**Product**
A floor-mounted six-axis arc welding robot arm. It carries its own wire feeder, torch and laser seam tracker.

**Who needs it and why**
Makers of trailer frames weld long members by hand. They want one arm that reaches along a frame, follows the seam and works on either side of its own base.

**Volume**
- 900 a year.

**Work**
- Payload 8 kg at the tool flange, plus a wire feeder of up to 10 kg on the arm; both see 3 g.
- Reach 2,013 mm from the upright axis to the wrist centre.
- Work all round the base, with no dead sector.
- With the torch hose fitted: torch tilt at least ±110°, torch turn at least ±150°.
- Speed at least 150°/s on the three main axes and 360°/s on the three wrist axes.
- Repeatability ±0.1 mm or better.
- After a torch change the wire tip returns within ±0.3 mm, without reteaching.

**Safety**
- The arm holds its pose when power fails.
- The main axes and the wrist tilt have physical end stops. These hold against full drive torque and arrest a full-speed run-on. Stop parts may be renewed afterwards.
- No welding current through the arm's bearings or earth wires.

**Surroundings**
- Welding hall with spatter, dust and hosing down: IP65.
- Total mass with welding equipment at most 320 kg, for the customers' hoists.

**Must fit**
- Plinth: four M20 anchors on 310 x 370 mm, and two 12 mm pins at opposite corners of a 240 x 380 mm rectangle.
- Tool flange: ISO 9409-1-50-7-M6.
- Control cabinet: 400 V three-phase supply. It holds the servo drives, the brake outputs and the stop circuit.

**Open**
- Layout, materials, processes and suppliers.

**Design reasoning**

**What the reach costs at the shoulder**

The reach decides most of this arm, so I start there. I put the shoulder axis 160 mm ahead of the upright axis, make the link arm 980 mm, set the forearm 150 mm above the elbow and place the wrist centre 860 mm along it: 160 + 980 + √(150² + 860²) = 2,013 mm.

The worst static case is the arm stretched level. With my mass estimates of 55 kg for the link arm, 45 kg for elbow and feeder, 6 kg for the forearm extension, 11 kg for the wrist and 8 kg of payload, the shoulder carries (55 x 0.45 + 45 x 1.0 + 6 x 1.55 + 11 x 1.85 + 8 x 2.1) x 9.81 = 1,140 Nm. The elbow sees about 220 Nm. At the wrist, 8 kg centred 250 mm from the tilt axis gives 20 Nm.

I consider moving 100 mm from the link arm to the forearm. The wrist drive shafts run through the forearm, and the thinnest, 10 mm across, has a longest span of 455 mm. It whirls near 5,900 rpm and runs at 3,675 with A6 at full speed. A 555 mm span would whirl near 4,000, which is too close. The long link arm stays.

**Turning the base without wringing the cables**

A1 and A2 use the same drive: a 12 Nm servo motor, a 22-tooth pinion, a 78-tooth wheel and a hollow cycloidal reducer of 36.75:1. That is 130:1 in all, and 12 x 130.3 x 0.85 = 1,330 Nm, which I rate at 1,300 with 2,900 at peak. A motor on the axis would save the gear pair, but it would block the only straight way up for the cables. With the motor 100 mm to the side, a 50 mm bore stays free through A1. The pinion gets its own 6007 bearing beside the teeth, so the mesh force doesn't hang on the motor's shaft.

The cables lie in a spiral of 1,540 mm on the floor of the base. An arm on the guide tube winds and unwinds it, and above that they rise untwisted.

No dead sector means more than one full turn, so a fixed stop can't work. A 25 mm pin under the column drags a loose dog along a pocket in the base, on to a pad at ±186.3°. Peak torque puts 2,900 / 0.144 = 20 kN on the pad. The pad is aluminium tube of 20 x 30 x 2 mm, with 184 mm² of section, so it sees 109 MPa if the dog presses on it evenly, which the alloy bears. A run-on at 200°/s brings ½ x 200 kg m² x 3.49² = 1,220 J. The tube should fold by about 49 mm at 25 kN and is then renewed.

**Arm castings**

At 900 a year the hollow bodies are sand castings. Weldments would need as much machining, plus stress relief. Base, column and link arm are ductile iron. An aluminium link arm of the same section would take load off A2, but it would bend about 2.4 times as far, and by my estimates A2 has the torque. Ahead of the elbow each kilogram counts twice, at A3 and at A2, so arm housing, extension, wrist body and fork are A356.

The link arm hangs to the left of the column, seen from the front, and can swing down past it. Twelve M10 screws hold it on the A2 reducer by friction: 12 x 40 kN x 0.15 x 0.06 m = 4,300 Nm against 2,900. A pilot centres this joint, and a diamond pin clocks it without fighting the pilot.

A3 has its motor on the axis, since the cables pass outside there: 6 Nm x 121 x 0.85 = 617 Nm, rated at 600.

A3 stops on two buffers, 40 mm across and 32 mm long, with a wedge of the arm housing between them. Buffers of 20 mm would bring that wedge to about its yield in a full-speed run-on. For the same energy 32 mm needs at most √(20 / 32) = 0.79 of the force, and costs 7° of swing at each end.

Leaning back, A2 stops 83° from upright. At 95° a run-on would reach a cable clamp on the column as soon as the 63 mm buffer had given 29 mm, and could crush the cables. Stopped 12° earlier, the buffer would have to give 146 x sin 23.4° = 58 mm first, which leaves it next to no length.

**Three drives through one forearm**

The wrist motors could sit at the wrist. Two of them, 2 kg each, would put 4 x 9.81 x 0.87 = 34 Nm on the elbow, and their cables would twist with every forearm roll. I put all three on a plate at the rear of the arm housing. Belts of 1.5:1 drive three concentric shafts, 32, 20 and 10 mm across.

- A4: strain-wave unit of 50:1, 75 Nm rated.
- A5: mitre gears, then a strain-wave unit of 50:1, 55 Nm.
- A6: mitre gears, a belt in the fork's left cheek and a cycloidal unit of 35:1, 25 Nm.

The wrist must come off for repair, so its two inner drives end in splined sleeves. The outer sleeve's funnel finds its shaft from 5 mm off centre. The two inner shafts and the quills that continue them are case-hardened 16MnCr5, for their splines and because needle rollers run straight on three of the four. The outer tube is hardened shaft steel.

**Hose, torch and current**

I could lead the torch hose through a hollow wrist. It is 42 mm across, while the whole A6 reducer is 82 mm and the drive shafts fill the forearm. The hose therefore arches outside the arm from feeder to torch, hung from a balancer in the cell. The price is that A4 and A6, good for ±350° bare, are held to about half a turn each way.

Laminate sheets 3 mm thick and insulating bushes separate the torch and feeder from the arm. Two ceramic pins 40 mm apart locate the torch. Their play of 0.005 and 0.015 mm allows 0.5 mrad, or ±0.14 mm at the wire tip 280 mm away.

**Bought parts and wiring**

Motors, reducers, bearings, seals, mitre gears, pulleys and belts are bought. Every motor has a resolver and a 24 V brake. A converter board in the base reads all six resolvers, so one lead takes their data to the cabinet. No robot cable runs through the wrist; the tracker's leads go round it with the torch hose.

**Building and servicing it**

Reducers go into the column, the column on to the base, then come motors, link arm, elbow, shafts, belts and extension. The wrist is built on the bench and plugged on from the front. The finished harness is drawn in from the base upward while its way is open. Its seal and glands are split and close after the plugs have passed. Each axis has a mastering cartridge, so it can be zeroed again after a repair.

**Against the brief**

- Payload: met at rest by the elbow, 220 of 600 Nm, and the tilt axis, 20 of 55. Not yet shown at the shoulder: it carries 1,140 of 1,300 Nm with the model's 6 kg feeder, and one of 10 kg makes that 1,180, too close for estimated masses. I must work it out again from weighed parts before release. At 3 g the payload puts 240 x 0.25 = 60 Nm on the tilt axis, under its peak of 130; castings, wrist bearings and the tray with a 10 kg feeder are to be tested at 3 g.
- Reach: met, 2,013 mm. All-round work: ±185° by the joint; the cable spiral at both ends is to be tested.
- Torch tilt and turn: ±130°, of which the new A5 stops must leave ±110°, and about ±180° by the joints; how the hose lies at both ends is to be tested.
- Speed: the slowest main axis is set for 175°/s and the slowest wrist axis for 430°/s. Lifting a stretched arm at 175°/s takes 1,180 x 3.05 / 0.85 = 4.2 kW from a 3 kW motor, which it can give only briefly. To be tested.
- Repeatability: to be tested. The A1 gear pair has 0.12 mm of play at 78 mm radius. Behind 36.75:1 that is 0.084 mm in all at full reach.
- Torch change: to be tested. The pins allow ±0.14 mm; the torch's own neck and shock sensor add to that.
- Holding without power: met. The A2 brake holds 15 x 130.3 = 1,950 Nm against 1,180, the A3 brake 8 x 121 = 968 against 220, and the weakest wrist brake, on A6, 2 x 1.5 x 35 = 105 against at most 20.
- Stops against drive torque: to be tested. The A1 pad bears 20 kN when pressed evenly, but the pin pushes the dog 28 mm above the pad's middle, and only the column's plate keeps the dog from tipping. The stress at the pad's upper edge and the load on that plate must be worked out before release.
- Full-speed run-on: missed in part. The A5 buffers stop about 150°/s; above that the fork itself strikes the wrist's neck, and the A5 reducer must be checked. Before release A5 therefore needs crushable stops in place of its buffers, for (430 / 150)² = 8.2 times the energy and within 20° of tilt each way. Still to be worked out are a crushing force that fork, neck and reducer bear, and a face on the neck that meets the stops squarely. The model doesn't have these stops yet. The A3 wedge stays at about 0.8 of its yield, and A2 stops short of the cable clamp. The new A5 stops, A1, A2 and A3 are to be tested at full speed, and the A3 wedge inspected afterwards.
- Welding current: insulated by design; resistance to be tested.
- IP65: to be tested.
- Mass: met, 271 of 320 kg with 11 kg of equipment, or 275 with a 10 kg feeder; to be confirmed on the scales.
- Plinth and flange: met. The foot has four 22 mm holes on 310 x 370 mm and two 12 mm pin holes on 240 x 380 mm; the flange has seven M6 on a 50 mm circle and a 63 mm pilot.
- Cabinet: open. The motors suit its 400 V, but it must also give 42 V for the feeder and 24 V for tracker and converter board, switch the gas valve, and read the board's serial link, the tracker's data and the torch's shock sensor. I have to ask the buyer for these.

The spiral worries me most. Its length is right only within about 10 mm, so I check its lay at both ends of A1 on the first robot.

design.py (build123d, millimetres) builds the pieces and their assembly, and ends with product, the parts list, where each made piece names the folder of its shop programs. Part 1 of 5:

FILE: design.py
"""Six-axis arc welding robot, 8 kg payload, 2013 mm reach, with wire feeder, torch and seam tracker."""
import functools
import math
from collections import namedtuple

from build123d import *


# ---------------------------------------------------------------- axes
SHOULDER_OUT, SHOULDER_UP = 160, 520
LINK_LENGTH, ELBOW_OFFSET, FOREARM, HAND_LENGTH = 980, 150, 860, 153
LEAN, DROOP, TILT = 4.5, 43.5, 39  # A2 from upright, A3 from square, A5 from straight

# ---------------------------------------------------------------- screws and keys
PITCH = {3: 0.5, 4: 0.7, 5: 0.8, 6: 1, 8: 1.25, 10: 1.5, 12: 1.5, 16: 2, 20: 1.5, 36: 1.5}
CLEAR = {3: 3.4, 4: 4.5, 5: 5.5, 6: 6.6, 8: 9, 10: 11}
HEAD = {3: (5.5, 2.5), 4: (7, 3), 5: (8.5, 4), 6: (10, 5), 8: (13, 6), 10: (16, 8)}  # ISO 4762: head, socket
KEY_W, KEY_L, KEY_SUNK = 3, 10, 1.8  # DIN 6885 A
KEY_SUNK_IN_TUBE = 1.2  # the thin hollow shafts take the same key, 40 MPa at peak; their hubs are ordered bored and slotted for it
PLAY, PRESS, RUBBER_FIT, LEAD_IN = 0.04, 0.02, 0.25, 0.5
NIP = 0.1  # by which a clamped bearing stands out of its seat
RING_ROOM = 1.6  # for O-rings of cord 2, a fifth squeezed
DOWEL_SLIP = 0.05  # a dowel is pressed into one piece and slides in the other
DIAMOND_LAND, DIAMOND_W, DIAMOND_NECK, DIAMOND_UNDER = 1, 4.4, (5, 1), 0.01
JOINT_DOWEL, CHEEK_DOWEL, CHEEK_DOWEL_PULL = (6, 12), (6, 20), 4
JOINT_DIAMOND, CHEEK_DIAMOND, TORCH_DIAMOND = 6, 8, 10  # lengths of the relieved tips
SHIM = 0.5  # nominal; each shim is picked at assembly, from 0.2 to 0.8
SEAM = 0.6  # parting lines of bought units
GAUGE_REACH, NOTCH_DEEP = 18, 1.5  # mastering: from a cartridge's seat to the face of the next link, and the 90 degree notch in that

# ---------------------------------------------------------------- bought drives, their insides
Reducer = namedtuple("Reducer", "d thick spigot deep nose out rear face case_bolts out_bolts tapped input race races ring dowel")
MAIN = Reducer(256, 22, 200, 35, 30, 170, -31, 38, (230, 16, 10), (120, 12, 10), 20, 80, 7, (-28, 4), (206, 3), (6, 70, 45))
ELBOW = Reducer(190, 18, 150, 30, 26, 124, -28, 34, (170, 12, 8), (88, 12, 8), 17, 36, 6, (-25, 4), (153, 2), (6, 54, 15))
ROLL = Reducer(132, 27, 104, 6, 27, 96, -4, 35, (120, 16, 4), (68, 8, 6), 12, 44, 5, (8,), (101, 2), (6, 40, 22.5))
BEND = Reducer(124, 38, 96, 4, 38, 88, 5, 44, (112, 16, 4), (74, 20, 5), 11, 28, 4, (20,), (99, 2), None)
TURN = Reducer(82, 21, 66, 11, 21, 62, -10, 17, (73, 12, 3), (48, 8, 4), 9, 16, 2.5, (6,), (63.6, 1.5), (4, 17.5, 22.5))
TURN_PILOT, TURN_PILOT_DEEP = 24, 2  # centres the tool flange
TURN_PIN_RING, TURN_RING_AT, TURN_SEAT_DEEP = 54, -3, TURN.deep + 0.3  # A6 is cycloidal: its discs run inside the spigot, sunk in the fork
DRAIN_D, DRAIN_R, DRAIN_ANGLE, DRAIN_UP, DRAIN_RING = 8, 70, 135, 258, (10, 2)  # from the A1 carrier out through the base
Motor = namedtuple("Motor", "side body cap cap_d flange notch pilot bolts screw shaft reach key sockets swivel")
MAIN_MOTOR = Motor(110, 210, 15, 36, 12, 20, 95, 125, 8, 22, 40, 6, ((23, -4, 178), (17, 24, 122)), 0)
ELBOW_MOTOR = Motor(110, 182, 56, 100, 12, 20, 95, 125, 8, 22, 40, 6, ((23, 15, 162), (17, -19, 162)), 0)
WRIST_MOTOR = Motor(60, 138, 12, 52, 8, 11, 50, 70, 5, 14, 58, 5, ((17, 13, 122), (17, -13, 122)), -15)
MOTOR_SEAL = (35, 5)  # outside and width; in the pilots of the A1 to A3 motors, it keeps the gear oil from bearing and brake
Round = namedtuple("Round", "d high neck long grip")  # round connectors: barrel, axis over the motor, mouth from the elbow, plug, thread
CONNECTOR = {23: Round(28, 19, 30, 52, 10), 17: Round(21, 15, 24, 42, 8)}
MODULE, PINION_TEETH, WHEEL_TEETH, BACKLASH = 2, 22, 78, 0.06  # off each gear, so that the centres may be 0.16 too close
MOTOR_OFFSET = MODULE * (PINION_TEETH + WHEEL_TEETH) / 2
WHEEL_AT, WHEEL_W, WHEEL_BORE, WHEEL_BOLTS = 42, 20, 76, (88, 6)
PINION_HUB, PINION_SHOULDER, PINION_W, PINION_GAP, PINION_GRIP = 34, 38.5, 22, 10, 25
PINION_BEARING, PINION_OVERHANG = (35, 62, 14), 28  # a 6007 beside the teeth takes the mesh force off the motor
Mitre = namedtuple("Mitre", "module teeth face bore hub back collar")
LARGE_MITRE, SMALL_MITRE = Mitre(1.5, 30, 7, 20, 34, 42, 28), Mitre(1.25, 20, 5.5, 10, 20, 25, 13)
SHANK_MITRE, MITRE_SHANK = SMALL_MITRE._replace(back=18), 16  # its shank stands in the hollow input of A6
BELT_PITCH, BELT_W, PULLEY_W = 5, 9, 13  # HTD 5M
MOTOR_TEETH, SHAFT_TEETH, HAND_TEETH = 20, 30, 24
BELT_SPAN, HAND_SPAN = 46.9, 92.5  # belts of 220 and 310, drawn taut
BELT_SETTING, SLIDE_ANGLES = (-2.5, 1.5), (270, 0, 180)  # each wrist motor slides in to take its belt and out to tension it
IDLER_BEARING, IDLER_OUT, IDLER_THROW, BELT_UP = (15, 32, 9), 21.1, 3, 4  # on an eccentric, against the back of the hand belt

# ---------------------------------------------------------------- base and column
BASE_R, BASE_TOP, BASE_WALL, WELL_R, DECK_UNDER = 175, 304, 10, 134, 249
FLOOR_D, FLOOR_ROOM, FLOOR_UP, FLOOR_BOLTS = 343, 345, 9, 321
FOOT_W, FOOT_L, FOOT_T, ANCHORS = 370, 430, 24, (310, 370)
BOX_W, BOX_H, BOX_DEEP, BOX_BACK, BOX_MID, BOX_WALL, PANEL_T = 150, 220, 105, 250, 143, 12, 5
BOARD_W, BOARD_H, BOARD_T, BOARD_UP, BOARD_HOLES, SPACER = 116, 86, 1.6, 17, (106, 76), 10
TUBE_D, TUBE_BORE, TUBE_FLANGE, TUBE_LIP, TUBE_L = 65, 57, 96, 6, 124
PLATE_R, PLATE_UNDER, PLATE_TOP, NECK_R, NECK_TOP = 178, 307, 328, 110, 392
LUG_X, LUG_Y, LUG_W = 174, 65, 40
DRUM_R, DRUM_LEFT, DRUM_RIGHT = 136, -52, 28
A1_SEAT, A1_ANGLE, A2_SEAT, A2_ANGLE = 457, 60, 65, -25
GEAR_ROOM, GEAR_ROOM_DEEP, PINION_ROOM, PILOT_DEEP = 172, 67, 56, 3
PINION_ROOM_PAST, PINION_SEAT_PAST = 9, 4  # the core runs on past the pinion and the bore past its bearing, each until it opens into the room beyond
COLLAR_D, COLLAR_BORE, COLLAR_TOP, CABLE_SEAL_D, CABLE_SEAL_T = 84, 70, 404, 52, 15
# The harness passes A1 untwisted, in a tube that turns with the column. An arm on that tube winds and unwinds a spiral of it on the floor of the base
GUIDE_D, GUIDE_BORE, GUIDE_SEAT, GUIDE_MOUTH = 55, 50, 54, 185
SWEEP_R, SWEEP_ANGLE, SWEEP_HUB, SWEEP_W, SWEEP_T = 122, -90, 76, 26, 12
SPIRAL_R, SPIRAL_ANGLE, SPIRAL_UP = 159, 40, 58  # the seat of its fixed clamp, on the wall
# A1 turns more than once round, so its pin drags a dog along a pocket of the base, on to a pad at 186.3 degrees each way
TRACK_R, TRACK_OUT, TRACK_FLOOR, STOP_PIN, STOP_PIN_OUT, STOP_ANGLE = 152, 166.5, 288, (25, 50), 16, 105
POCKET_IN, POCKET_OUT, POCKET_CORNER, POCKET_FLOOR, DOG_HALF, DOG_SWING, DOG_PLAY = 132, 166, 6.5, 256, 12, 23, 0.3
PAD_SECTION, PAD_R, PAD_HALF = (20, 30, 2), 144, 15
POCKET_HALF = DOG_HALF + DOG_SWING + 2 * PAD_HALF

# ---------------------------------------------------------------- link arm
LINK_IN, LINK_OUT, LINK_WALL, LINK_END, LINK_SLOPE = -128, -227, 10, -200, 14
LINK_EDGES, LINK_PARTING = (8, 22), -136
LINK_BACK = [(-163, -150), (-181, -75), (LINK_END, 0), (-217, 75), (-225, 150), (LINK_OUT, 230), (LINK_OUT, 320), (LINK_OUT, 430)]
FOOT_R, HEAD_R, HUB_OVER = 108, 92, 3
WAIST = ((564, 275, -500), (955, 700, -900))  # centres and radii of the hollow flanks
FOOT_FLOOR, HEAD_FLOOR = -108, -110
Hatch = namedtuple("Hatch", "opening cover bolts cap ring")
FOOT_HATCH, HEAD_HATCH = Hatch(138, 172, 158, 80, 91), Hatch(104, 138, 124, 40, 50)
WINDOW, WINDOW_AT, COVER_T, THIN_COVER = (58, 90), 430, 6, 3
GLAND_WAY, GLAND_FLANGE, GLAND_BOLTS, GLAND_T, ELBOW_GLAND_ANGLE = 50, 80, 68, 4, 64  # the finished plugs pass the covers, and the glands close after them
# Leaning back, A2 stops on its horn; leaning forward, on the link arm's own flank.
Buffer = namedtuple("Buffer", "d long thread stud")
A2_BUFFER, FLANK_BUFFER, A3_BUFFER, A5_BUFFER = Buffer(50, 63, 10, 14), Buffer(63, 40, 10, 14), Buffer(40, 32, 8, 8), Buffer(20, 10, 6, 6)
Horn = namedtuple("Horn", "r wide tip web web_w level stops buffer")  # cast on the link arm; one degree past the range its flank squeezes a buffer; stops: angle and side
FOOT_HORN, HEAD_HORN = Horn(146, 33, -68, -90, 34, -100, ((-9, -1),), A2_BUFFER), Horn(116, 28, -77, -94, 20, -94, ((-48, 1), (11, -1)), A3_BUFFER)
HORN_T = 32
FLANK_SEAT_AT, FLANK_SEAT_TILT, FLANK_STRUCK = (-160, -103.5, 344), 34, (-84, 130)  # the last is where the link arm meets it

# ---------------------------------------------------------------- forearm, measured along A4 from above A3
ARM_REAR, ARM_FRONT, ARM_WALL, NOSE_D, NOSE_T, NOSE_BOLTS = -95, 307, 8, 134, 14, 119
MOTOR_FACE, RETAINER_T, NUT, NUT_POCKET = -105, 1, (8, 4), (15, 8.3, 5)
ARM_ROWS = [(-95, 71, -78, 54, 28, 45), (-19, 71, -79, 54, 28, 45), (57, 69, -78, 53, 27, 45),  # along, half width, bottom, top, upper and lower corner
            (133, 68, -75, 55, 29, 46), (209, 68, -71, 61, 41, 52), (295, 65.5, -65.5, 65.5, 64, 64)]
ELBOW_R, ELBOW_LEFT, BULKHEAD, FEEDER_PAD = 108, -60, (-44, -28), 62
STOP_LUG, STOP_LUG_END, STOP_LUG_ROOT = [(103, -5.42), (164, -39.93), (164, 39.93), (103, 5.42)], -115, 2  # a wedge between both A3 buffers, its free end and its fillet
STOP_RIB, STOP_RIB_IN, STOP_RIB_FACES = [(90, 44), (179, -16, 4), (151, -98), (55, -98)], 98, (-72, -30)  # carries the wedge, and ends just short of the horn's tip
ROLL_BEARING = (32, 44, 7)  # a 68/32
ROLL_SEAT = (ROLL_BEARING[1] + PRESS / 2, ROLL_BEARING[2] + 1.5)  # its outer ring floats: the warm arm outgrows the shaft by 0.13
BELT_PLANES, MOTOR_ANGLES, SOCKET_ANGLES = (-61, -77, -93), (270, 30, 150), (0, 0, 180)  # A4, A5, A6
ROLL_AT, WRIST_AT, WRIST_FLANGE, WRIST_BOLTS = 395, 714, 130, 118
EXTENSION_ROWS = [(63, 428), (59.5, 500), (54, 565), (51.5, 605), (55.5, 645), (62.5, 682), (64, 698)]
NECK_ROWS = [(728, 63, -63, 63, 62, 62), (751, 52, -49, 49, 47, 47), (774, 45, -39, 39, 35, 35), (797, 42, -35, 35, 28, 28), (820, 42, -34, 34, 24, 24)]
WRIST_LEFT, WRIST_RIGHT, WRIST_LEFT_R = -48, 38, 53
SLEEVE_D, SLEEVE_FLANGE, SLEEVE_END, MITRE_WAY, MITRE_WAY_END = 52, 92, 803 - SHIM, 48, 834
# The drives of A5 and A6 part behind the wrist: its quills plug on to the arm's shafts by greased involute splines, whose flanks bear 5 MPa at most.
# The A5 funnel finds its shaft from 5 off centre; those teeth meet 20 before home and lead the A6 teeth, which meet 14 before.
SPLINE_MODULE, SPLINE_PLAY, SPLINE_NOSE, RUN_OUT = 0.5, 0.03, 2.5, 8  # the play comes off shaft and sleeve each
# Each inner shaft is located by one sealed ball bearing between snap rings, and floats in needle bearings.
# The longest span, 455 of the A6 shaft, whirls at 5900 rpm and runs at 3675.
LOCATING_BEARING = {20: (20, 32, 7), 10: (10, 15, 4)}  # a 6804 and two 6700
Snap = namedtuple("Snap", "groove wide thick")
SHAFT_RING, BORE_RING, GROOVE_PLAY, BEARING_SUNK = {20: Snap(19.2, 1.75, 1.2), 10: Snap(9.6, 1, 0.8)}, Snap(15.4, 1.3, 1), 0.1, 2.5  # SW 20, SW 10 and SB 15
LOCATING_SEAT = (LOCATING_BEARING[10][1], BEARING_SUNK + LOCATING_BEARING[10][2])
Shaft = namedtuple("Shaft", "d stock bore start end keys fits cups unground spline bearing", defaults=((0, 0), (), (), 0, None))  # spline: its length, negative at the rear end
ROLL_SHAFT = Shaft(32, 33, 25, -61, 398, (-54.5, 381), (PRESS / 2, 0), (30,), (-37, 373))
BEND_SHAFT = Shaft(20, 21, 13, -79, 446, (-70.5,), (0, 0), (14, 70), (-28, 388), spline=20, bearing=ROLL_SHAFT.end)
TURN_SHAFT = Shaft(10, 10.5, 0, -93, 470, (-86.5,), spline=14, bearing=BEND_SHAFT.end - LOCATING_SEAT[1])
BEND_QUILL = Shaft(20, 21, 13, 496, 833, (826,), (0, PRESS / 2), (0, 14), (534, 785), spline=-20)
TURN_QUILL = Shaft(10, 10.5, 0, 472, 850, (842.5,), spline=-14, bearing=BEND_QUILL.start + BEARING_SUNK)
Coupling = namedtuple("Coupling", "d funnel shaft quill")
BEND_COUPLING, TURN_COUPLING = Coupling(30, 7, BEND_SHAFT, BEND_QUILL), Coupling(15, 3, TURN_SHAFT, TURN_QUILL)
LARGE_NEEDLE_W, SMALL_NEEDLE_W = 16, 14
GAUGE_W, GAUGE_FOOT, GAUGE_OUT, GAUGE_Z, GAUGE_STEP, A4_GAUGE_AT = 16, 65, 80.5, (340, 446), 390, 436  # bracket of the A4 cartridge

# ---------------------------------------------------------------- fork and flange, measured along A6 from the wrist centre
CHEEK_R, CHEEK_OUT, LEFT_R, LEFT_IN, LEFT_OUT, BELT_FLOOR = 61, 97, 56, -52, -86, -62
BRIDGE_TOP, BRIDGE_W, TURN_AT, GROOVE = 65, 43, 121, (63, 85, 5.5)
A5_SEAT_AT, A5_SEAT_TILT, A5_POCKET = (29.5, 89.5), 34, 24  # a buffer in each slope of the bridge meets the wrist's neck one degree past the range
CARTRIDGE_PILOT, CARTRIDGE_D, CARTRIDGE_BOLTS, CROSS_END = 30, 50, 39, 76.5
CARTRIDGE_RING, CARTRIDGE_RING_AT, CROSS_SEAL, CROSS_SEAL_AT, SPRING_GAP = (27, 2), 41, (12, 19, 5), 33, 1
SPRING_BORE, SPRING_D, SPRING_T, SPRING_FREE, SPRING_WAVES = 16, 21.5, 0.25, 1.6, 3  # the wave washer that preloads a cross shaft's bearings
FORK_BEARING = (CARTRIDGE_D, 65, 7)  # a 6810
KEEPER_BORE, KEEPER_D, KEEPER_T, KEEPER_BOLTS, KEEPER_EAR, KEEPER_ROOM = 61, 71, 2, 75, 10, 1  # clamps its outer ring
FLANGE_PILOT, FLANGE_RECESS, FLANGE_FIT_L, FLANGE_BOLTS = 63, 31.5, 6, 50  # ISO 9409-1-50-7-M6
FLANGE_D, FLANGE_RIM, FLANGE_RIM_T = 72, HAND_LENGTH - FLANGE_FIT_L, 1.5  # the rim behind the pilot bears the mastering notch

# ---------------------------------------------------------------- welding equipment
ADAPTER_T, ADAPTER_HUB, ADAPTER_MOUTH, ADAPTER_END, ADAPTER_FLAT = 10, 56, FLANGE_RIM + 1, 198, 22
BRACKET_W, BRACKET_TOP, BRACKET_END, BRACKET_FACE, BRACKET_T, INSULATOR_T = 44, 182, 280, 38, 10, 3
# A dowel and a diamond pin, both ceramic, locate the torch. Its screws pass the bracket in bushes and bear on a steel plate, which puts 12 MPa on a second insulator.
TORCH_AT, TORCH_DOWEL, TORCH_DOWEL_IN, BUSH_D, TORCH_PLATE_T = 252, (6, 20), 8, 7, 5
TORCH_OUT, TORCH_TOP, TORCH_NECK, TORCH_BEND, TORCH_BENT_AT, TORCH_TIP = 69, 200, 28, 24, 436, 92
TRACKER_AT, TRACKER_ANGLE, TRACKER_TILT, TRACKER_ARM_T = 414, 135, 25, 16
TRAY_X, TRAY_Z, TRAY_T, TRAY_LIP, TRAY_SIDES = (-80, 50), (-128, 158), 5, 26, (18, 110)
# The tray lies on an insulator and its screws stand in flanged bushes, so that no welding current finds a way from the feeder into the arm.
TRAY_BUSH, TRAY_WASHER = (8.4, 11, 7), (24, 2)  # the bush's bore, hole and length; outside and thickness of its flange and of the washer on it
TRAY_UNDER = FEEDER_PAD + INSULATOR_T
TRAY_TOP = TRAY_UNDER + TRAY_T
FEEDER_X, FEEDER_Z, FEEDER_H, FEEDER_OUTLET = (-100, 78), (-130, 42), 160, (-60, TRAY_TOP + 105)

# ---------------------------------------------------------------- frames
HERE, SIDE, FRONT, FLIP = Location(), Plane.YZ.location, Plane.XZ.location, Rot(X=180)
CUT, KEEP = Mode.SUBTRACT, Mode.INTERSECT
LINK = Pos(0, -SHOULDER_OUT, SHOULDER_UP) * Rot(X=LEAN)
FORE = LINK * Pos(0, 0, LINK_LENGTH) * Rot(X=DROOP) * Pos(0, 0, ELBOW_OFFSET) * Rot(X=90)
HAND = FORE * Pos(0, 0, FOREARM) * Rot(X=TILT)


def facing(at, out, across=None):
    """The frame of a face: z points out of it."""
    return Plane(origin=at, z_dir=out, x_dir=across or ((0, 1, 0) if out[0] else (1, 0, 0))).location


def up(z):
    return Pos(0, 0, z)


def polar(r, angle):
    return r * math.cos(math.radians(angle)), r * math.sin(math.radians(angle))


def circle(d, count, start=0):
    return [polar(d / 2, start + 360 * k / count) for k in range(count)]


def corners(w, h, r=None, x=0, y=0):
    return [(x + i * w / 2, y + j * h / 2, *([r] if r else [])) for i, j in ((1, 1), (-1, 1), (-1, -1), (1, -1))]


LEFT, RIGHT, TOP, UNDER = (-1, 0, 0), (1, 0, 0), (0, 1, 0), (0, -1, 0)
SHOULDER = Pos(0, -SHOULDER_OUT, SHOULDER_UP) * SIDE
A1_CASE, A2_CASE = up(PLATE_UNDER) * FLIP, SHOULDER * up(DRUM_LEFT) * FLIP
DECK = up(PLATE_UNDER - MAIN.face)
A1_MOTOR = Pos(*polar(MOTOR_OFFSET, A1_ANGLE), A1_SEAT)
A2_MOTOR = SHOULDER * Pos(*polar(MOTOR_OFFSET, A2_ANGLE), A2_SEAT)
A1_PINION_L, A2_PINION_L = A1_SEAT - PLATE_UNDER - WHEEL_AT + 1, A2_SEAT - DRUM_LEFT - WHEEL_AT + 1
EYE = SHOULDER * Rot(Z=122) * facing((DRUM_R + 3, 0, 0), RIGHT)
PANEL = facing((0, BOX_BACK, BOX_MID), TOP, LEFT)
BOARD = PANEL * Pos(0, BOARD_UP, -SPACER) * Rot(Y=180)
SWEEP = Rot(Z=SWEEP_ANGLE) * up(GUIDE_MOUTH)
FLANK_SEAT = Pos(FLANK_SEAT_AT) * Rot(X=90 - FLANK_SEAT_TILT)
FOOT_HUB = facing((DRUM_LEFT - MAIN.face, 0, 0), RIGHT)
HEAD_HUB = facing((ELBOW_LEFT - ELBOW.face, 0, LINK_LENGTH), RIGHT)
FOOT_COVER = Pos(LINK_END, 0, 0) * Rot(Y=-LINK_SLOPE) * facing((-1, 0, 0), LEFT)
HEAD_COVER = Pos(LINK_END, 0, LINK_LENGTH) * Rot(Y=LINK_SLOPE) * facing((-1, 0, 0), LEFT)
LINK_WINDOW = facing((LINK_OUT - 1, 0, WINDOW_AT), LEFT)
A3_MOTOR = facing((0, -ELBOW_OFFSET, 0), RIGHT, (0, 0, 1))
A3_CASE = facing((ELBOW_LEFT, -ELBOW_OFFSET, 0), LEFT)
ARM_WINDOW = facing((-73, 0, -68), LEFT)
BOX_SEAT = facing((18, -78, 142), UNDER)
WRIST_MOTORS = [Pos(*polar(BELT_SPAN, a), MOTOR_FACE) * Rot(Z=s) * FLIP for a, s in zip(MOTOR_ANGLES, SOCKET_ANGLES)]
SLIDES = [Pos(on.position) * Rot(Z=angle) * FLIP for on, angle in zip(WRIST_MOTORS, SLIDE_ANGLES)]  # x is the way that tensions the belt
FOOT_HORN_AT, HEAD_HORN_AT = SIDE * Rot(Z=75), up(LINK_LENGTH) * SIDE * Rot(Z=-90)
POCKET = Rot(Z=STOP_ANGLE + 180) * up(POCKET_FLOOR)
DRAIN = Rot(Z=DRAIN_ANGLE) * facing((BASE_R + 1, 0, DRAIN_UP), RIGHT)
FOOT_CARRIER, HEAD_CARRIER = facing((DRUM_LEFT, 0, 0), LEFT), facing((ELBOW_LEFT, 0, LINK_LENGTH), LEFT)
A4_CASE, A5_CASE, A6_CASE = up(ROLL_AT), facing((WRIST_RIGHT, 0, FOREARM), RIGHT), up(TURN_AT)
A5_OUT = facing((WRIST_RIGHT, 0, 0), RIGHT)
A6_OUT = A6_CASE * Rot(Z=22.5)
BELT_ROOM_FLOOR = facing((BELT_FLOOR, 0, 0), LEFT, (0, 0, 1))
IDLER = BELT_ROOM_FLOOR * Pos(HAND_SPAN / 2, IDLER_OUT)
A5_SEATS = [Pos((WRIST_LEFT + WRIST_RIGHT) / 2, 0) * Rot(Z=turn) * Pos(0, *A5_SEAT_AT) * Rot(X=-90 - A5_SEAT_TILT) for turn in (0, 180)]
GREASE_PORT = facing((9.5, -BRIDGE_W - 0.5, 104), UNDER)
A1_GAUGE = Rot(Z=90) * Pos(190, 0, BASE_TOP + GAUGE_REACH)
A2_GAUGE = SHOULDER * Rot(Z=45) * Pos(FOOT_HORN.r + 4, 0, FOOT_HORN.tip + GAUGE_REACH)
A3_GAUGE = A3_MOTOR * Rot(Z=90) * Pos(HEAD_HORN.r + 4, 0, HEAD_HORN.tip + GAUGE_REACH)
A4_GAUGE = facing((-GAUGE_OUT, 0, A4_GAUGE_AT), LEFT, (0, 0, 1))
A5_GAUGE = Rot(Z=-90) * Pos(50, 0, BEND.thick + GAUGE_REACH)
A6_GAUGE = facing((-FLANGE_D / 2 - GAUGE_REACH, 0, FLANGE_RIM - 0.5), LEFT, (0, 0, 1))
A1_NOTCH, A4_NOTCH, A5_NOTCH, A6_NOTCH = ((on * up(-GAUGE_REACH), length) for on, length in ((A1_GAUGE, 52), (A4_GAUGE, 80), (A5_GAUGE, 3.6), (A6_GAUGE, 8)))
HORN_NOTCHES = [(on * Pos(horn.r, 0, horn.tip), 36) for on, horn in ((FOOT_HORN_AT, FOOT_HORN), (HEAD_HORN_AT, HEAD_HORN))]
CROSS_1, CROSS_2 = facing((0, 0, FOREARM), LEFT), facing((0, 0, HAND_SPAN), LEFT)
TRACKER = Pos(0, TORCH_OUT, TRACKER_AT) * Rot(Z=TRACKER_ANGLE)
TRACKER_CASE = Pos(-8, 0, 2) * Rot(X=-TRACKER_TILT) * FRONT
TRACKER_PLUGS = [TRACKER_CASE * facing((x, y, 0), (0.42, -0.9, 0), (0, 0, 1)) for x, y in ((98, -44), (122, -38))]
NOZZLE = Pos(0, TORCH_OUT - 80, TORCH_BENT_AT) * Rot(X=TORCH_BEND) * Pos(0, 80, 0)
TRUNK, STEM, LIMB, BRANCH, TWIG = 35, 29.5, 26, 15.5, 11.5  # bores of the cable clamps; a clamp stands on z = 0 and the cables pass along y
CLAMP_FOOT = 5
BASE_CLAMP, SWEEP_CLAMP = Rot(Z=SPIRAL_ANGLE) * facing((SPIRAL_R, 0, SPIRAL_UP), LEFT, (0, 0, 1)), Pos(SWEEP_R, 0) * FLIP
NECK_CLAMP, PLATE_CLAMP = Pos(-50, 80, 458) * Rot(Z=30), Rot(Z=150) * Pos(148, 0, 344)
ARM_CLAMP = facing((-20, -74, 232), UNDER, (0, 0, 1))
SIDE_CLAMPS = [(BRANCH, Pos(26, -34, z) * Rot(Z=-30) * facing((46, 0, 0), RIGHT)) for z in (100, -30)] + [(TWIG, facing((-73, 10, 10), LEFT))]
ELBOW_PLUG = facing((-18, -ELBOW_OFFSET, 6 - ELBOW_R), (0, 0, -1))  # fills or drains as the arm is turned
EARTH_PAD = facing((-73, 39, -72), LEFT)
COLUMN_EARTH, LINK_EARTH = Pos(*polar(135, 125), 344), facing((LINK_IN - LINK_WALL - 4, 0, WINDOW_AT + 25), LEFT)
BASE_EARTH, COVER_EARTH = facing((-50, 190, 58), TOP), Pos(*polar(144, SPIRAL_ANGLE + 11), FLOOR_UP)

# ---------------------------------------------------------------- holes: each goes into its face, along -z
Holes = namedtuple("Holes", "on spots d depth kind head sink", defaults=("clear", 0, 0))
MIDDLE = [(0, 0)]
NOSE_SPOTS, WRIST_SPOTS = ([polar(d / 2, a + b) for a in (45, 135, 225, 315) for b in (-15, 0, 15)] for d in (NOSE_BOLTS, WRIST_BOLTS))
PANEL_SPOTS = [(x, y) for x in (-68.5, 68.5) for y in (-96, 0, 96)]
PANEL_SOCKETS, MOTOR_SOCKET = [(-46, 80), (0, 80), (46, 80)], (0, -50)
SOCKET_CUTOUT = corners(112, 35, 3, *MOTOR_SOCKET)  # for a heavy-duty housing, size 24 B
TOOLING_SPOTS = [polar(170, a) for a in (70, 120, 180)]
STOP_COVER_SPOTS = [(-8, -137), (-101, -92)]
SLEEVE_SPOTS, MOTOR_SPOTS = circle(66, 4, 45), circle(WRIST_MOTOR.bolts, 4, 45)
MOTOR_PLATE_SPOTS = [(0, 45), (-63, -30), (63, -30), (-42, -62)]
BELT_COVER_SPOTS = [polar(46, -45), polar(46, -135), (43, 22), (-43, 22), (34.5, 76), (-34.5, 76), (25, HAND_SPAN + 21), (-25, HAND_SPAN + 21)]
WINDOW_SPOTS, ARM_WINDOW_SPOTS = corners(44, WINDOW[1] + 16), corners(44, 36)
TRAY_SPOTS, FEEDER_SPOTS = corners(50, 60, y=-100), corners(90, 120, x=-4, y=36)
TORCH_SPOTS, ADAPTER_SPOTS, DOWEL_SPOTS = corners(24, 30, y=-TORCH_AT), [(-7, -190), (7, -190)], [(-16, 0), (16, 0)]
TORCH_DOWEL_SPOTS = [(0, y - TORCH_AT) for y in (-20, 20)]


def mirrored(spots):
    """The same spots, seen from the other side."""
    return [(x, -y) for x, y in spots]


def clamp_taps(on, bore, depth=12, kind="tap"):
    return Holes(on, circle(bore + 19, 2), 5, depth, kind)


def case_taps(on, gear, depth):
    return Holes(on, circle(*gear.case_bolts[:2]), gear.case_bolts[2], depth, "tap")


def output_holes(on, gear, depth, *head):
    return Holes(on, circle(*gear.out_bolts[:2]), CLEAR[gear.out_bolts[2]], depth, "clear", *head)


def motor_taps(on, motor, depth, kind="tap"):
    return Holes(on, circle(motor.bolts, 4, 45), motor.screw, depth, kind)


def carrier_dowel(gear):
    d, *place = gear.dowel
    return Holes(up(gear.face), [polar(*place)], d, d)


def dowel_seat(frame, pressed):
    """The sliding hole that faces a pressed dowel."""
    return Holes(frame * pressed.on * FLIP, mirrored(pressed.spots), pressed.d + DOWEL_SLIP, pressed.d + 0.5, "ream")


def gauge_tap(on, depth):
    return Holes(on, MIDDLE, 6, depth, "tap through")


def buffer_tap(on, buffer):
    return Holes(on, MIDDLE, buffer.thread, buffer.stud + 1, "tap")


def buffer_taps(axis, horn):
    """The buffers' seats, square to the way that the horn comes."""
    return {f"buffer {k}": buffer_tap(axis * Rot(Z=angle) * facing((horn.r, side * (horn.wide / 2 + horn.buffer.long), horn.level), (0, -side, 0)), horn.buffer)
            for k, (angle, side) in enumerate(horn.stops, 1)}


BASE_HOLES = {
    "carrier": output_holes(DECK, MAIN, DECK.position.Z - DECK_UNDER),
    "anchors": Holes(FLIP, corners(*ANCHORS), 22, FOOT_T),
    "pins": Holes(FLIP, [(-120, 190), (120, -190)], 12, FOOT_T, "ream through"),
    "panel": Holes(PANEL, PANEL_SPOTS, 5, 12, "tap"),
    "floor": Holes(up(FLOOR_UP) * FLIP, circle(FLOOR_BOLTS, 6, 30), 4, 8, "tap"),
    "clamp": clamp_taps(BASE_CLAMP * up(-22) * FLIP, TRUNK, 22, "tap through"), "earth": Holes(BASE_EARTH, MIDDLE, 5, BASE_WALL, "tap through"),
    "dowel": dowel_seat(A1_CASE, carrier_dowel(MAIN)),
    "sump": Holes(DECK, [polar(DRAIN_R, DRAIN_ANGLE)], DRAIN_D, DECK.position.Z - DRAIN_UP),
    "drain": Holes(DRAIN, MIDDLE, 12, 12, "tap"), "drain way": Holes(DRAIN, MIDDLE, 12 - PITCH[12], BASE_R - DRAIN_R + 8, "blind")}
COLUMN_HOLES = {
    "A1 case": case_taps(A1_CASE, MAIN, 21), "A2 case": case_taps(A2_CASE, MAIN, 21),
    "A1 motor": motor_taps(A1_MOTOR, MAIN_MOTOR, 15), "A2 motor": motor_taps(A2_MOTOR, MAIN_MOTOR, 15),
    "oil": Holes(SHOULDER * up(DRUM_RIGHT + 3), [(-15, 103), (-2, -86)], 12, 16, "tap through"),
    "A1 oil": Holes(up(NECK_TOP + 3), [(-74, 22)], 12, 21, "tap through"),
    "neck clamp": clamp_taps(NECK_CLAMP, STEM), "plate clamp": clamp_taps(PLATE_CLAMP, LIMB),
    "right lugs": Holes(facing((LUG_X, 0, PLATE_TOP - 10), RIGHT), circle(2 * LUG_Y, 2), 8, 14, "tap"),
    "left lugs": Holes(facing((-LUG_X, 0, PLATE_TOP - 10), LEFT), circle(2 * LUG_Y, 2), 8, 14, "tap"),
    "eye": Holes(EYE, MIDDLE, 16, 28, "tap"),
    "A1 gauge": gauge_tap(A1_GAUGE, A1_GAUGE.position.Z - PLATE_UNDER), "A2 gauge": gauge_tap(A2_GAUGE, 14),
    **buffer_taps(SHOULDER, FOOT_HORN), "buffer 2": buffer_tap(FLANK_SEAT, FLANK_BUFFER),
    "stop pin": Holes(A1_CASE, [polar(TRACK_R, -STOP_ANGLE)], STOP_PIN[0], STOP_PIN[1] - STOP_PIN_OUT, "ream"),
    "stop cover": Holes(A1_CASE, mirrored(STOP_COVER_SPOTS), 5, PLATE_TOP - PLATE_UNDER, "tap through"),
    "earth": Holes(COLUMN_EARTH, MIDDLE, 5, 8, "tap"),
    "tooling": Holes(A1_CASE, mirrored(TOOLING_SPOTS), 7, 28)}
LINK_TOOLING = corners(24, LINK_LENGTH - 2 * LINK_BACK[4][1], y=LINK_LENGTH / 2)  # holes that hold it for milling, plugged afterwards
LINK_PAD, LINK_PADS = 20, [(math.copysign(out, y), z) for (y, z), out in zip(LINK_TOOLING, (32, 32, 46, 46))]  # it then lies on these
LINK_HOLES = {
    "foot": output_holes(FOOT_HUB, MAIN, FOOT_HUB.position.X - FOOT_FLOOR), "head": output_holes(HEAD_HUB, ELBOW, HEAD_HUB.position.X - HEAD_FLOOR),
    "foot dowel": dowel_seat(FOOT_CARRIER, carrier_dowel(MAIN)), "head dowel": dowel_seat(HEAD_CARRIER, carrier_dowel(ELBOW)),
    "foot cover": Holes(FOOT_COVER, circle(FOOT_HATCH.bolts, 6), 5, LINK_WALL + 2, "tap through"),
    "head cover": Holes(HEAD_COVER, circle(HEAD_HATCH.bolts, 6), 5, LINK_WALL + 2, "tap through"),
    "window": Holes(LINK_WINDOW, WINDOW_SPOTS, 5, LINK_WALL + 1, "tap through"),
    "earth": Holes(LINK_EARTH, MIDDLE, 5, 7, "tap"),
    "inner plugs": Holes(SIDE * up(LINK_IN), LINK_TOOLING, 8, LINK_WALL, "tap through"),
    "outer plugs": Holes(SIDE * up(LINK_BACK[4][0] - 0.5) * FLIP, mirrored(LINK_TOOLING), 8, LINK_WALL + 1.5, "tap through")}
ARM_HOLES = {
    "case": case_taps(A3_CASE, ELBOW, 19), "motor": motor_taps(A3_MOTOR, ELBOW_MOTOR, 15),
    "nose": Holes(up(ARM_FRONT), NOSE_SPOTS, CLEAR[6], NOSE_T),
    "rear": Holes(up(ARM_REAR) * FLIP, mirrored(MOTOR_PLATE_SPOTS), 6, 13, "tap"),
    "tray": Holes(facing((0, FEEDER_PAD, 0), TOP), TRAY_SPOTS, 8, 15, "tap"),
    "window": Holes(ARM_WINDOW, ARM_WINDOW_SPOTS, 4, 7, "tap"),
    "oil": Holes(ELBOW_PLUG, MIDDLE, 12, 13, "tap"), "oil way": Holes(ELBOW_PLUG, MIDDLE, 8, 58),
    "box": Holes(BOX_SEAT, [(-8, -20), (-8, 20)], 5, 10, "tap"),
    "gauge": gauge_tap(A3_GAUGE, 13), **buffer_taps(A3_MOTOR, HEAD_HORN),
    "clamp": clamp_taps(ARM_CLAMP, LIMB), "earth": Holes(EARTH_PAD, MIDDLE, 5, 8, "tap"),
    **{f"side clamp {k + 1}": clamp_taps(on, bore) for k, (bore, on) in enumerate(SIDE_CLAMPS)}}
NOSE_HOLES = {
    "arm": Holes(up(ARM_FRONT) * FLIP, mirrored(NOSE_SPOTS), 6, 13, "tap"), "case": case_taps(A4_CASE, ROLL, 10),
    "vent": Holes(facing((0, NOSE_D / 2 - 6, 338), TOP), MIDDLE, 8, 21, "tap through"),
    "bracket": Holes(facing((-GAUGE_FOOT, 0, 0), LEFT, (0, 0, 1)), [(350, 0), (374, 0)], 5, 8, "tap")}
GAUGE_BRACKET_HOLES = {
    "housing": Holes(A4_GAUGE * Pos(-A4_GAUGE_AT, 0), NOSE_HOLES["bracket"].spots, CLEAR[5], GAUGE_OUT - GAUGE_FOOT, "clear", 9.5, 6),
    "gauge": gauge_tap(A4_GAUGE, GAUGE_OUT - GAUGE_FOOT - 2)}
WRIST_DOWEL = Holes(up(WRIST_AT) * FLIP, [(0, -56)], 6, 6, "ream")
EXTENSION_HOLES = {
    "roll": output_holes(up(ROLL_AT + ROLL.face) * FLIP, ROLL, 11),
    "roll dowel": dowel_seat(A4_CASE, carrier_dowel(ROLL)), "wrist dowel": dowel_seat(HERE, WRIST_DOWEL),
    "wrist": Holes(up(WRIST_AT), WRIST_SPOTS, CLEAR[5], WRIST_AT - EXTENSION_ROWS[-1][1])}
WRIST_HOLES = {
    "flange": Holes(up(WRIST_AT) * FLIP, mirrored(WRIST_SPOTS), 5, 10.5, "tap"), "case": case_taps(A5_CASE, BEND, 9),
    "cartridge": Holes(CROSS_1 * up(-WRIST_LEFT), circle(CARTRIDGE_BOLTS, 4, 45), 4, 9, "tap"),
    "sleeve": Holes(up(WRIST_AT + PILOT_DEEP) * FLIP, SLEEVE_SPOTS, 4, 11.5, "tap"),
    "oil": Holes(facing((0, -57, FOREARM), UNDER), MIDDLE, 12, 20, "tap through")}  # the wrist is packed with grease; A1 to A3 run in oil
FORK_HOLES = {
    "cheek": output_holes(SIDE * up(CHEEK_OUT - GROOVE[2]), BEND, CHEEK_OUT - GROOVE[2] - WRIST_RIGHT - BEND.face),
    "dowels": Holes(SIDE * up(CHEEK_OUT), DOWEL_SPOTS, 6, CHEEK_OUT - WRIST_RIGHT - BEND.face, "ream through"),
    "A5 gauge": gauge_tap(A5_OUT * A5_GAUGE, 11), "A6 gauge": gauge_tap(A6_GAUGE, 10),
    "grease": Holes(GREASE_PORT, MIDDLE, 8, 10, "tap"), "grease way": Holes(GREASE_PORT, MIDDLE, 8 - PITCH[8], 35),
    "idler": Holes(IDLER, [(IDLER_THROW, 0)], 5, LEFT_IN - BELT_FLOOR, "tap through"),
    "case": case_taps(A6_CASE, TURN, 10), **{f"buffer {k}": buffer_tap(on, A5_BUFFER) for k, on in enumerate(A5_SEATS, 1)},
    "keeper": Holes(BELT_ROOM_FLOOR * up(-NIP), circle(KEEPER_BOLTS, 3, 60), 4, LEFT_IN - BELT_FLOOR - NIP, "tap through"),
    "cartridge": Holes(CROSS_2 * up(-WRIST_LEFT), circle(CARTRIDGE_BOLTS, 4, 45), 4, 9, "tap"),
    "cover": Holes(facing((LEFT_OUT, 0, 0), LEFT), mirrored(BELT_COVER_SPOTS), 4, 9, "tap")}
FLANGE_HOLES = {
    "output": output_holes(up(HAND_LENGTH) * Rot(Z=22.5), TURN, HAND_LENGTH - TURN_AT - TURN.face, 7.5, 5),
    "tool": Holes(up(HAND_LENGTH), circle(FLANGE_BOLTS, 8, -90)[1:], 6, 8, "tap"),
    "carrier dowel": dowel_seat(A6_OUT, carrier_dowel(TURN)),
    "dowel": Holes(up(HAND_LENGTH), circle(FLANGE_BOLTS, 1, -90), 6, 7, "ream")}
ADAPTER_HOLES = {
    "flange": Holes(up(HAND_LENGTH + ADAPTER_T), circle(FLANGE_BOLTS, 4, 45), CLEAR[6], ADAPTER_T),
    "dowel": Holes(up(HAND_LENGTH) * FLIP, circle(FLANGE_BOLTS, 1, 90), 6 + DOWEL_SLIP, 5.5, "ream"),
    "bracket": Holes(facing((0, ADAPTER_FLAT, 0), TOP), ADAPTER_SPOTS, 6, 13, "tap")}
BRACKET_HOLES = {
    "adapter": Holes(facing((0, BRACKET_FACE, 0), TOP), ADAPTER_SPOTS, CLEAR[6], BRACKET_FACE - ADAPTER_FLAT, "clear", 11, 7),
    "torch": Holes(facing((0, BRACKET_FACE, 0), TOP), TORCH_SPOTS, BUSH_D, BRACKET_T),
    "dowels": Holes(facing((0, BRACKET_FACE, 0), TOP), TORCH_DOWEL_SPOTS, TORCH_DOWEL[0], BRACKET_T, "ream through")}
TRACKER_ARM_HOLES = {
    "ear": Holes(facing((-21, -10, 0), UNDER), MIDDLE, CLEAR[5], 8), "pinch": Holes(facing((-21, 10, 0), TOP), MIDDLE, 5, 8, "tap through"),
    "tracker": Holes(facing((39, -8, 0), UNDER), MIDDLE, CLEAR[8], 16)}
MOTOR_PLATE_HOLES = Holes(up(MOTOR_FACE) * FLIP, mirrored(MOTOR_PLATE_SPOTS), CLEAR[6], ARM_REAR - MOTOR_FACE)
SLEEVE_HOLES = Holes(up(WRIST_AT - PILOT_DEEP) * FLIP, SLEEVE_SPOTS, CLEAR[4], 2 * PILOT_DEEP)
ECCENTRIC_HOLE = Holes(up(2 * BELT_UP + BELT_W), FORK_HOLES["idler"].spots, 5.3, 2 * BELT_UP + BELT_W)

PANEL_HOLES = {
    "base": Holes(up(PANEL_T), PANEL_SPOTS, CLEAR[5], PANEL_T),
    "sockets": Holes(up(PANEL_T), PANEL_SOCKETS, 20, PANEL_T, "tap through"),
    "motor socket": Holes(up(PANEL_T) * Pos(MOTOR_SOCKET), corners(130, 32), 4, PANEL_T, "tap through"),
    "board": Holes(up(PANEL_T), corners(*BOARD_HOLES, y=BOARD_UP) + [(0, BOARD_UP)], 3, PANEL_T, "tap through"),
    "earth": Holes(up(PANEL_T), [(52, -84)], 5, PANEL_T, "tap through"),
    "bond": Holes(up(PANEL_T), [(-42, -90)], 8, PANEL_T, "tap through")}
WHEEL_HOLES = Holes(up(WHEEL_W), circle(*WHEEL_BOLTS), CLEAR[5], WHEEL_W, "clear", 9.5, 8)
CARTRIDGE_HOLES = Holes(up(-BELT_FLOOR), circle(CARTRIDGE_BOLTS, 4, 45), CLEAR[4], WRIST_LEFT - BELT_FLOOR, "clear", 7.5, 5)
CROSS_HOLE = Holes(up(CROSS_END), MIDDLE, 4, 10, "tap")
SWEEP_EAR, SLIT = SWEEP_HUB / 2 + 4, 4
SWEEP_HOLES = {
    "clamp": clamp_taps(SWEEP_CLAMP, TRUNK, SWEEP_T, "tap through"),
    "ear": Holes(facing((-SWEEP_EAR, -SWEEP_W / 2, SWEEP_T / 2), UNDER), MIDDLE, CLEAR[5], (SWEEP_W - SLIT) / 2),
    "pinch": Holes(facing((-SWEEP_EAR, SWEEP_W / 2, SWEEP_T / 2), TOP), MIDDLE, 5, (SWEEP_W - SLIT) / 2, "tap through")}
GLAND_TAPS = Holes(up(COVER_T), circle(GLAND_BOLTS, 4, ELBOW_GLAND_ANGLE + 45), 4, COVER_T, "tap through")
WINDOW_CLAMP = clamp_taps(FLIP, LIMB, COVER_T, "tap through")


# ---------------------------------------------------------------- sketches and features
def closed(arcs):
    """A face bounded by these arcs (start, middle, end) or points, joined by straight lines."""
    edges = []
    for this, following in zip(arcs, arcs[1:] + arcs[:1]):
        if len(this) == 3:
            edges.append(Edge.make_three_point_arc(*this))
        if (Vector(this[-1]) - Vector(following[0])).length > 1e-6:
            edges.append(Edge.make_line(this[-1], following[0]))
    return Face(Wire(edges))


def outline(points):
    """A polygon; a third number rounds that corner."""
    arcs = []
    for before, (x, y, *r), after in zip(points[-1:] + points[:-1], points, points[1:] + points[:1]):
        p = Vector(x, y)
        a, b = (Vector(*before[:2]) - p).normalized(), (Vector(*after[:2]) - p).normalized()
        half = math.radians(a.get_angle(b)) / 2
        arcs.append([p + a * (r[0] / math.tan(half)), p + (a + b).normalized() * (r[0] / math.sin(half) - r[0]), p + b * (r[0] / math.tan(half))] if r else [p])
    return closed(arcs)


def wrapped(circles, grow=0):
    """The outline of a band led anticlockwise round circles (x, y, r); a negative r is a hollow."""
    ways = [math.degrees(math.atan2(b[1] - a[1], b[0] - a[0]) - math.acos((a[2] - b[2]) / math.dist(a[:2], b[:2]))) for a, b in zip(circles, circles[1:] + circles[:1])]
    arcs = []
    for (x, y, r), start, end in zip(circles, ways[-1:] + ways[:-1], ways):
        sweep = (end - start) % 360 - 360 * (r < 0)
        arcs.append([Vector(x, y) + Vector(polar(r + grow, start + sweep * t)) for t in (0, 0.5, 1)])
    return closed(arcs)


def sector(r0, r1, a0, a1):
    return closed([[polar(r1, a) for a in (a0, (a0 + a1) / 2, a1)], [polar(r0, a) for a in (a1, (a0 + a1) / 2, a0)]])


def box_section(row, wall=0):
    z, half, bottom, top, upper, lower = row
    return up(z) * outline([(half - wall, top - wall, upper - wall), (wall - half, top - wall, upper - wall), (wall - half, bottom + wall, lower - wall), (half - wall, bottom + wall, lower - wall)])


def half_tooth(module, teeth, r, backlash):
    """Half the angle that a 20 degree involute tooth takes up at radius r."""
    involute, pressure = lambda a: math.tan(a) - a, math.radians(20)
    base = module * teeth / 2 * math.cos(pressure)
    return math.degrees(math.pi / 2 / teeth - backlash / (module * teeth) + involute(pressure) - involute(math.acos(min(base / r, 1))))


def spur(teeth, module=MODULE, backlash=BACKLASH, heights=(-1.25, 1)):
    root, tip = (module * (teeth / 2 + h) for h in heights)
    foot = max(root, module * teeth / 2 * math.cos(math.radians(20)))
    flank = [(r, half_tooth(module, teeth, r, backlash)) for r in (foot, (foot + tip) / 2, tip)]
    arcs = []
    for k in range(teeth):
        for side in (-1, 1):
            arc = [polar(r, 360 * k / teeth + side * half) for r, half in flank][::-side]
            arcs += ([[polar(root, 360 * k / teeth + side * flank[0][1])]] * (foot > root) + [arc])[::-side]
    return closed(arcs)


def prism(sketch, z0, z1, on=HERE, mode=Mode.ADD):
    sketch = outline(sketch) if isinstance(sketch, list) else sketch
    extrude(on * up(z0) * sketch, z1 - z0, dir=on.z_axis.direction, mode=mode)


def disc(d, z0, z1, on=HERE, mode=Mode.ADD):
    prism(Face(Wire.make_circle(d / 2)), z0, z1, on, mode)


def turned(profile, on=HERE, mode=Mode.ADD):
    """Revolves a profile of (radius, z) about the frame's z."""
    revolve(on * FRONT * (outline(profile) if isinstance(profile, list) else profile), on.z_axis, mode=mode)


def seat(d, depth, on, above=0):
    """A bored seat with its lead-in."""
    turned([(0, -depth), (d / 2, -depth), (d / 2, -LEAD_IN), (d / 2 + LEAD_IN, 0), (d / 2 + LEAD_IN, above + 0.1), (0, above + 0.1)], on, CUT)


def drilled_depth(holes):
    return holes.depth + {"tap": 2 * PITCH.get(holes.d, 0), "ream": 0.8}.get(holes.kind, 0)


def drill(*patterns):
    for h in patterns:
        steps = [(h.head, h.sink)] * bool(h.head) + [(h.d, h.depth)]
        steps += [(h.d - PITCH[h.d] if h.kind == "tap" else h.d - 0.2, drilled_depth(h))] if h.kind in ("tap", "ream") else []
        profile = [(d / 2, -z) for (d, end), start in zip(steps, [0] + [z for _, z in steps]) for z in (start, end)]
        tool = Solid.revolve(FRONT * outline([(0, 0), *profile, (0, profile[-1][1])]), 360, Axis.Z)
        add([h.on * Pos(x, y) * tool for x, y in h.spots], mode=CUT)


def notch(on, length):
    """A mastering notch along the frame's x."""
    prism([(0, -NOTCH_DEEP), (2 * NOTCH_DEEP, NOTCH_DEEP), (-2 * NOTCH_DEEP, NOTCH_DEEP)], -length / 2, length / 2, on * SIDE, CUT)


def slide_slot(d, x=0, y=0):
    """The room that a round thing on a wrist motor needs to slide."""
    return wrapped([(x + shift, y, d / 2) for shift in BELT_SETTING])


def keyway(bore, z0, z1, width=KEY_W):
    """The keyway of a hub, toward +x."""
    prism(corners(keyway_top(bore, width), width, x=keyway_top(bore, width) / 2), z0, z1, mode=CUT)


def key_sunk(d):
    return KEY_SUNK_IN_TUBE if d > 12 else KEY_SUNK


def keyway_top(bore, width):
    return bore / 2 + (width - key_sunk(bore) if width == KEY_W else 0.4 * width) + 0.3


def key_shape(width=KEY_W, length=KEY_L):
    return wrapped([(0, (width - length) / 2, width / 2), (0, (length - width) / 2, width / 2)])


def key_seat(d, z):
    prism(key_shape(), d / 2 - key_sunk(d), d, up(z) * SIDE, CUT)


def fitted_key(d, z, width, length):
    prism(key_shape(width, length), 0, d / 2 + 0.4 * width, up(z) * SIDE)


def set_screw_seat(bore, z):
    """Where a hub's set screw stands, opposite the key."""
    return facing((-bore / 2 - 5, 0, z), LEFT)


# ---------------------------------------------------------------- base
def foot_outline():
    w, l = FOOT_W / 2, FOOT_L / 2
    quarter = [(w - 2, 70), (w, 130, 40), (w, l, 28), (95, l, 30), (60, w - 2, 40)]
    half = quarter + [(-p[0], *p[1:]) for p in quarter[::-1]]
    return outline(half + [(-p[0], -p[1], *p[2:]) for p in half])


@functools.cache
def base_casting():
    deck, inside = DECK.position.Z + PILOT_DEEP, BASE_R - BASE_WALL
    with BuildPart() as part:
        turned([(0, 0), (BASE_R + 5.5, 0), (BASE_R, BASE_TOP, 4), (TRACK_OUT + 0.5, BASE_TOP), (TRACK_OUT, TRACK_FLOOR, 2), (WELL_R + 0.5, TRACK_FLOOR, 2), (WELL_R, deck, 4), (0, deck)])
        extrude(foot_outline(), FOOT_T, dir=(0, 0, 1), taper=1.5)
        prism(corners(BOX_W, BOX_H, 8), -BOX_DEEP, 0, PANEL)
        prism(corners(30, 20, 3, -5), -14, 0, A1_NOTCH[0])
        turned([(0, 0), (inside + 5.5, 0), (inside, 268, 4), (WELL_R + 10, 268, 4), (WELL_R + 9, DECK_UNDER + 5, 8), (85, DECK_UNDER + 5), (80, DECK_UNDER),
                (TUBE_BORE / 2 + 6, DECK_UNDER), (TUBE_BORE / 2 + 2, deck), (0, deck)], mode=CUT)
        turned([(FLOOR_BOLTS / 2 - 6, FLOOR_UP), (BASE_R, FLOOR_UP), (BASE_R, FLOOR_UP + 44), (FLOOR_BOLTS / 2 - 6, FLOOR_UP + 5)])  # seat of the cover
        prism(corners(BOX_W - 2 * BOX_WALL, BOX_H - 2 * BOX_WALL, 4), -BOX_DEEP - 10, 0, PANEL, CUT)
        prism(sector(POCKET_IN - BASE_WALL, inside + 3, -POCKET_HALF - 8, POCKET_HALF + 8), -12, 14, POCKET)
        prism(corners(TRUNK + 32, 22, 5), -10, 0, BASE_CLAMP)
        prism(corners(26, 26, 6, -3, 3), -BASE_WALL, 0, BASE_EARTH)  # earth lug, no thicker than the walls that feed it
        prism([(78, DECK_UNDER + 0.5), (87, DECK_UNDER + 0.5), (92, DRAIN_UP - 12), (inside + 3, DRAIN_UP - 12), (inside + 3, DRAIN_UP + 12), (78, DRAIN_UP + 12)],
              -10, 10, Rot(Z=DRAIN_ANGLE) * FRONT)  # rib round the drain
    return part.part


POCKET_SECTOR = sector(POCKET_IN, POCKET_OUT, -POCKET_HALF, POCKET_HALF)
DOG_POCKET = POCKET_SECTOR.fillet_2d(POCKET_CORNER, POCKET_SECTOR.vertices())
STOP_DOG, DOG_H = sector(POCKET_IN + DOG_PLAY, POCKET_OUT - DOG_PLAY, -DOG_HALF, DOG_HALF), PLATE_UNDER - 0.5 - POCKET_FLOOR  # the column's plate keeps it from tipping


def make_base():
    with BuildPart() as part:
        add(base_casting())
        seat(MAIN.out, PILOT_DEEP, DECK * up(PILOT_DEEP))
        seat(TUBE_FLANGE, TUBE_LIP, DECK)
        disc(FLOOR_ROOM, 0, FLOOR_UP, mode=CUT)
        prism(DOG_POCKET, 0, BASE_TOP - POCKET_FLOOR, POCKET, CUT)
        notch(*A1_NOTCH)
        drill(*BASE_HOLES.values())
    return part.part


def make_stop_dog():
    with BuildPart() as part:
        prism(STOP_DOG, 0, DOG_H)
    return part.part


PAD_L = 2 * PAD_R * math.tan(math.radians(PAD_HALF))


def make_stop_pad():
    w, h, wall = PAD_SECTION
    with BuildPart() as part:
        prism(outline(corners(w, h)) - outline(corners(w - 2 * wall, h - 2 * wall)), -PAD_L, PAD_L, FRONT)
        prism([(0, 0), polar(2 * PAD_R, -PAD_HALF), polar(2 * PAD_R, PAD_HALF)], -h, h, Pos(-PAD_R, 0), KEEP)
    return part.part


COVER_EARTH_TAP = Holes(BASE_HOLES["floor"].on.inverse() * COVER_EARTH, MIDDLE, 5, THIN_COVER, "tap through")


def make_base_cover():  # carries the spiral of the harness and keeps floor dust from the board
    with BuildPart() as part:
        disc(FLOOR_D, 0, THIN_COVER)
        drill(Holes(up(THIN_COVER), BASE_HOLES["floor"].spots, CLEAR[4], THIN_COVER), COVER_EARTH_TAP)
    return part.part


CABLE_TUBE = [(TUBE_BORE / 2 + 2, 0), (TUBE_FLANGE / 2 - 0.6, 0), (TUBE_FLANGE / 2 - 0.1, 0.5), (TUBE_FLANGE / 2 - 0.1, TUBE_LIP - RING_ROOM),
              (FOOT_HATCH.ring / 2 - 0.3, TUBE_LIP - RING_ROOM), (FOOT_HATCH.ring / 2 - 0.3, TUBE_LIP - 0.2), (TUBE_D / 2, TUBE_LIP - 0.2),
              (TUBE_D / 2, TUBE_L - 2), (TUBE_D / 2 - 1, TUBE_L), (TUBE_BORE / 2 + 2, TUBE_L), (TUBE_BORE / 2, TUBE_L - 4), (TUBE_BORE / 2, 4)]


def make_cable_tube():
    with BuildPart() as part:
        turned(CABLE_TUBE)
    return part.part


def make_connector_plate():
    with BuildPart() as part:
        prism(corners(BOX_W, BOX_H, 8), 0, PANEL_T)
        prism(SOCKET_CUTOUT, 0, PANEL_T, mode=CUT)
        drill(*PANEL_HOLES.values())
    return part.part


GUIDE_JOURNAL, GUIDE_SHOULDER = GUIDE_SEAT / 2 + 1.5 * PRESS, COLLAR_TOP - CABLE_SEAL_T
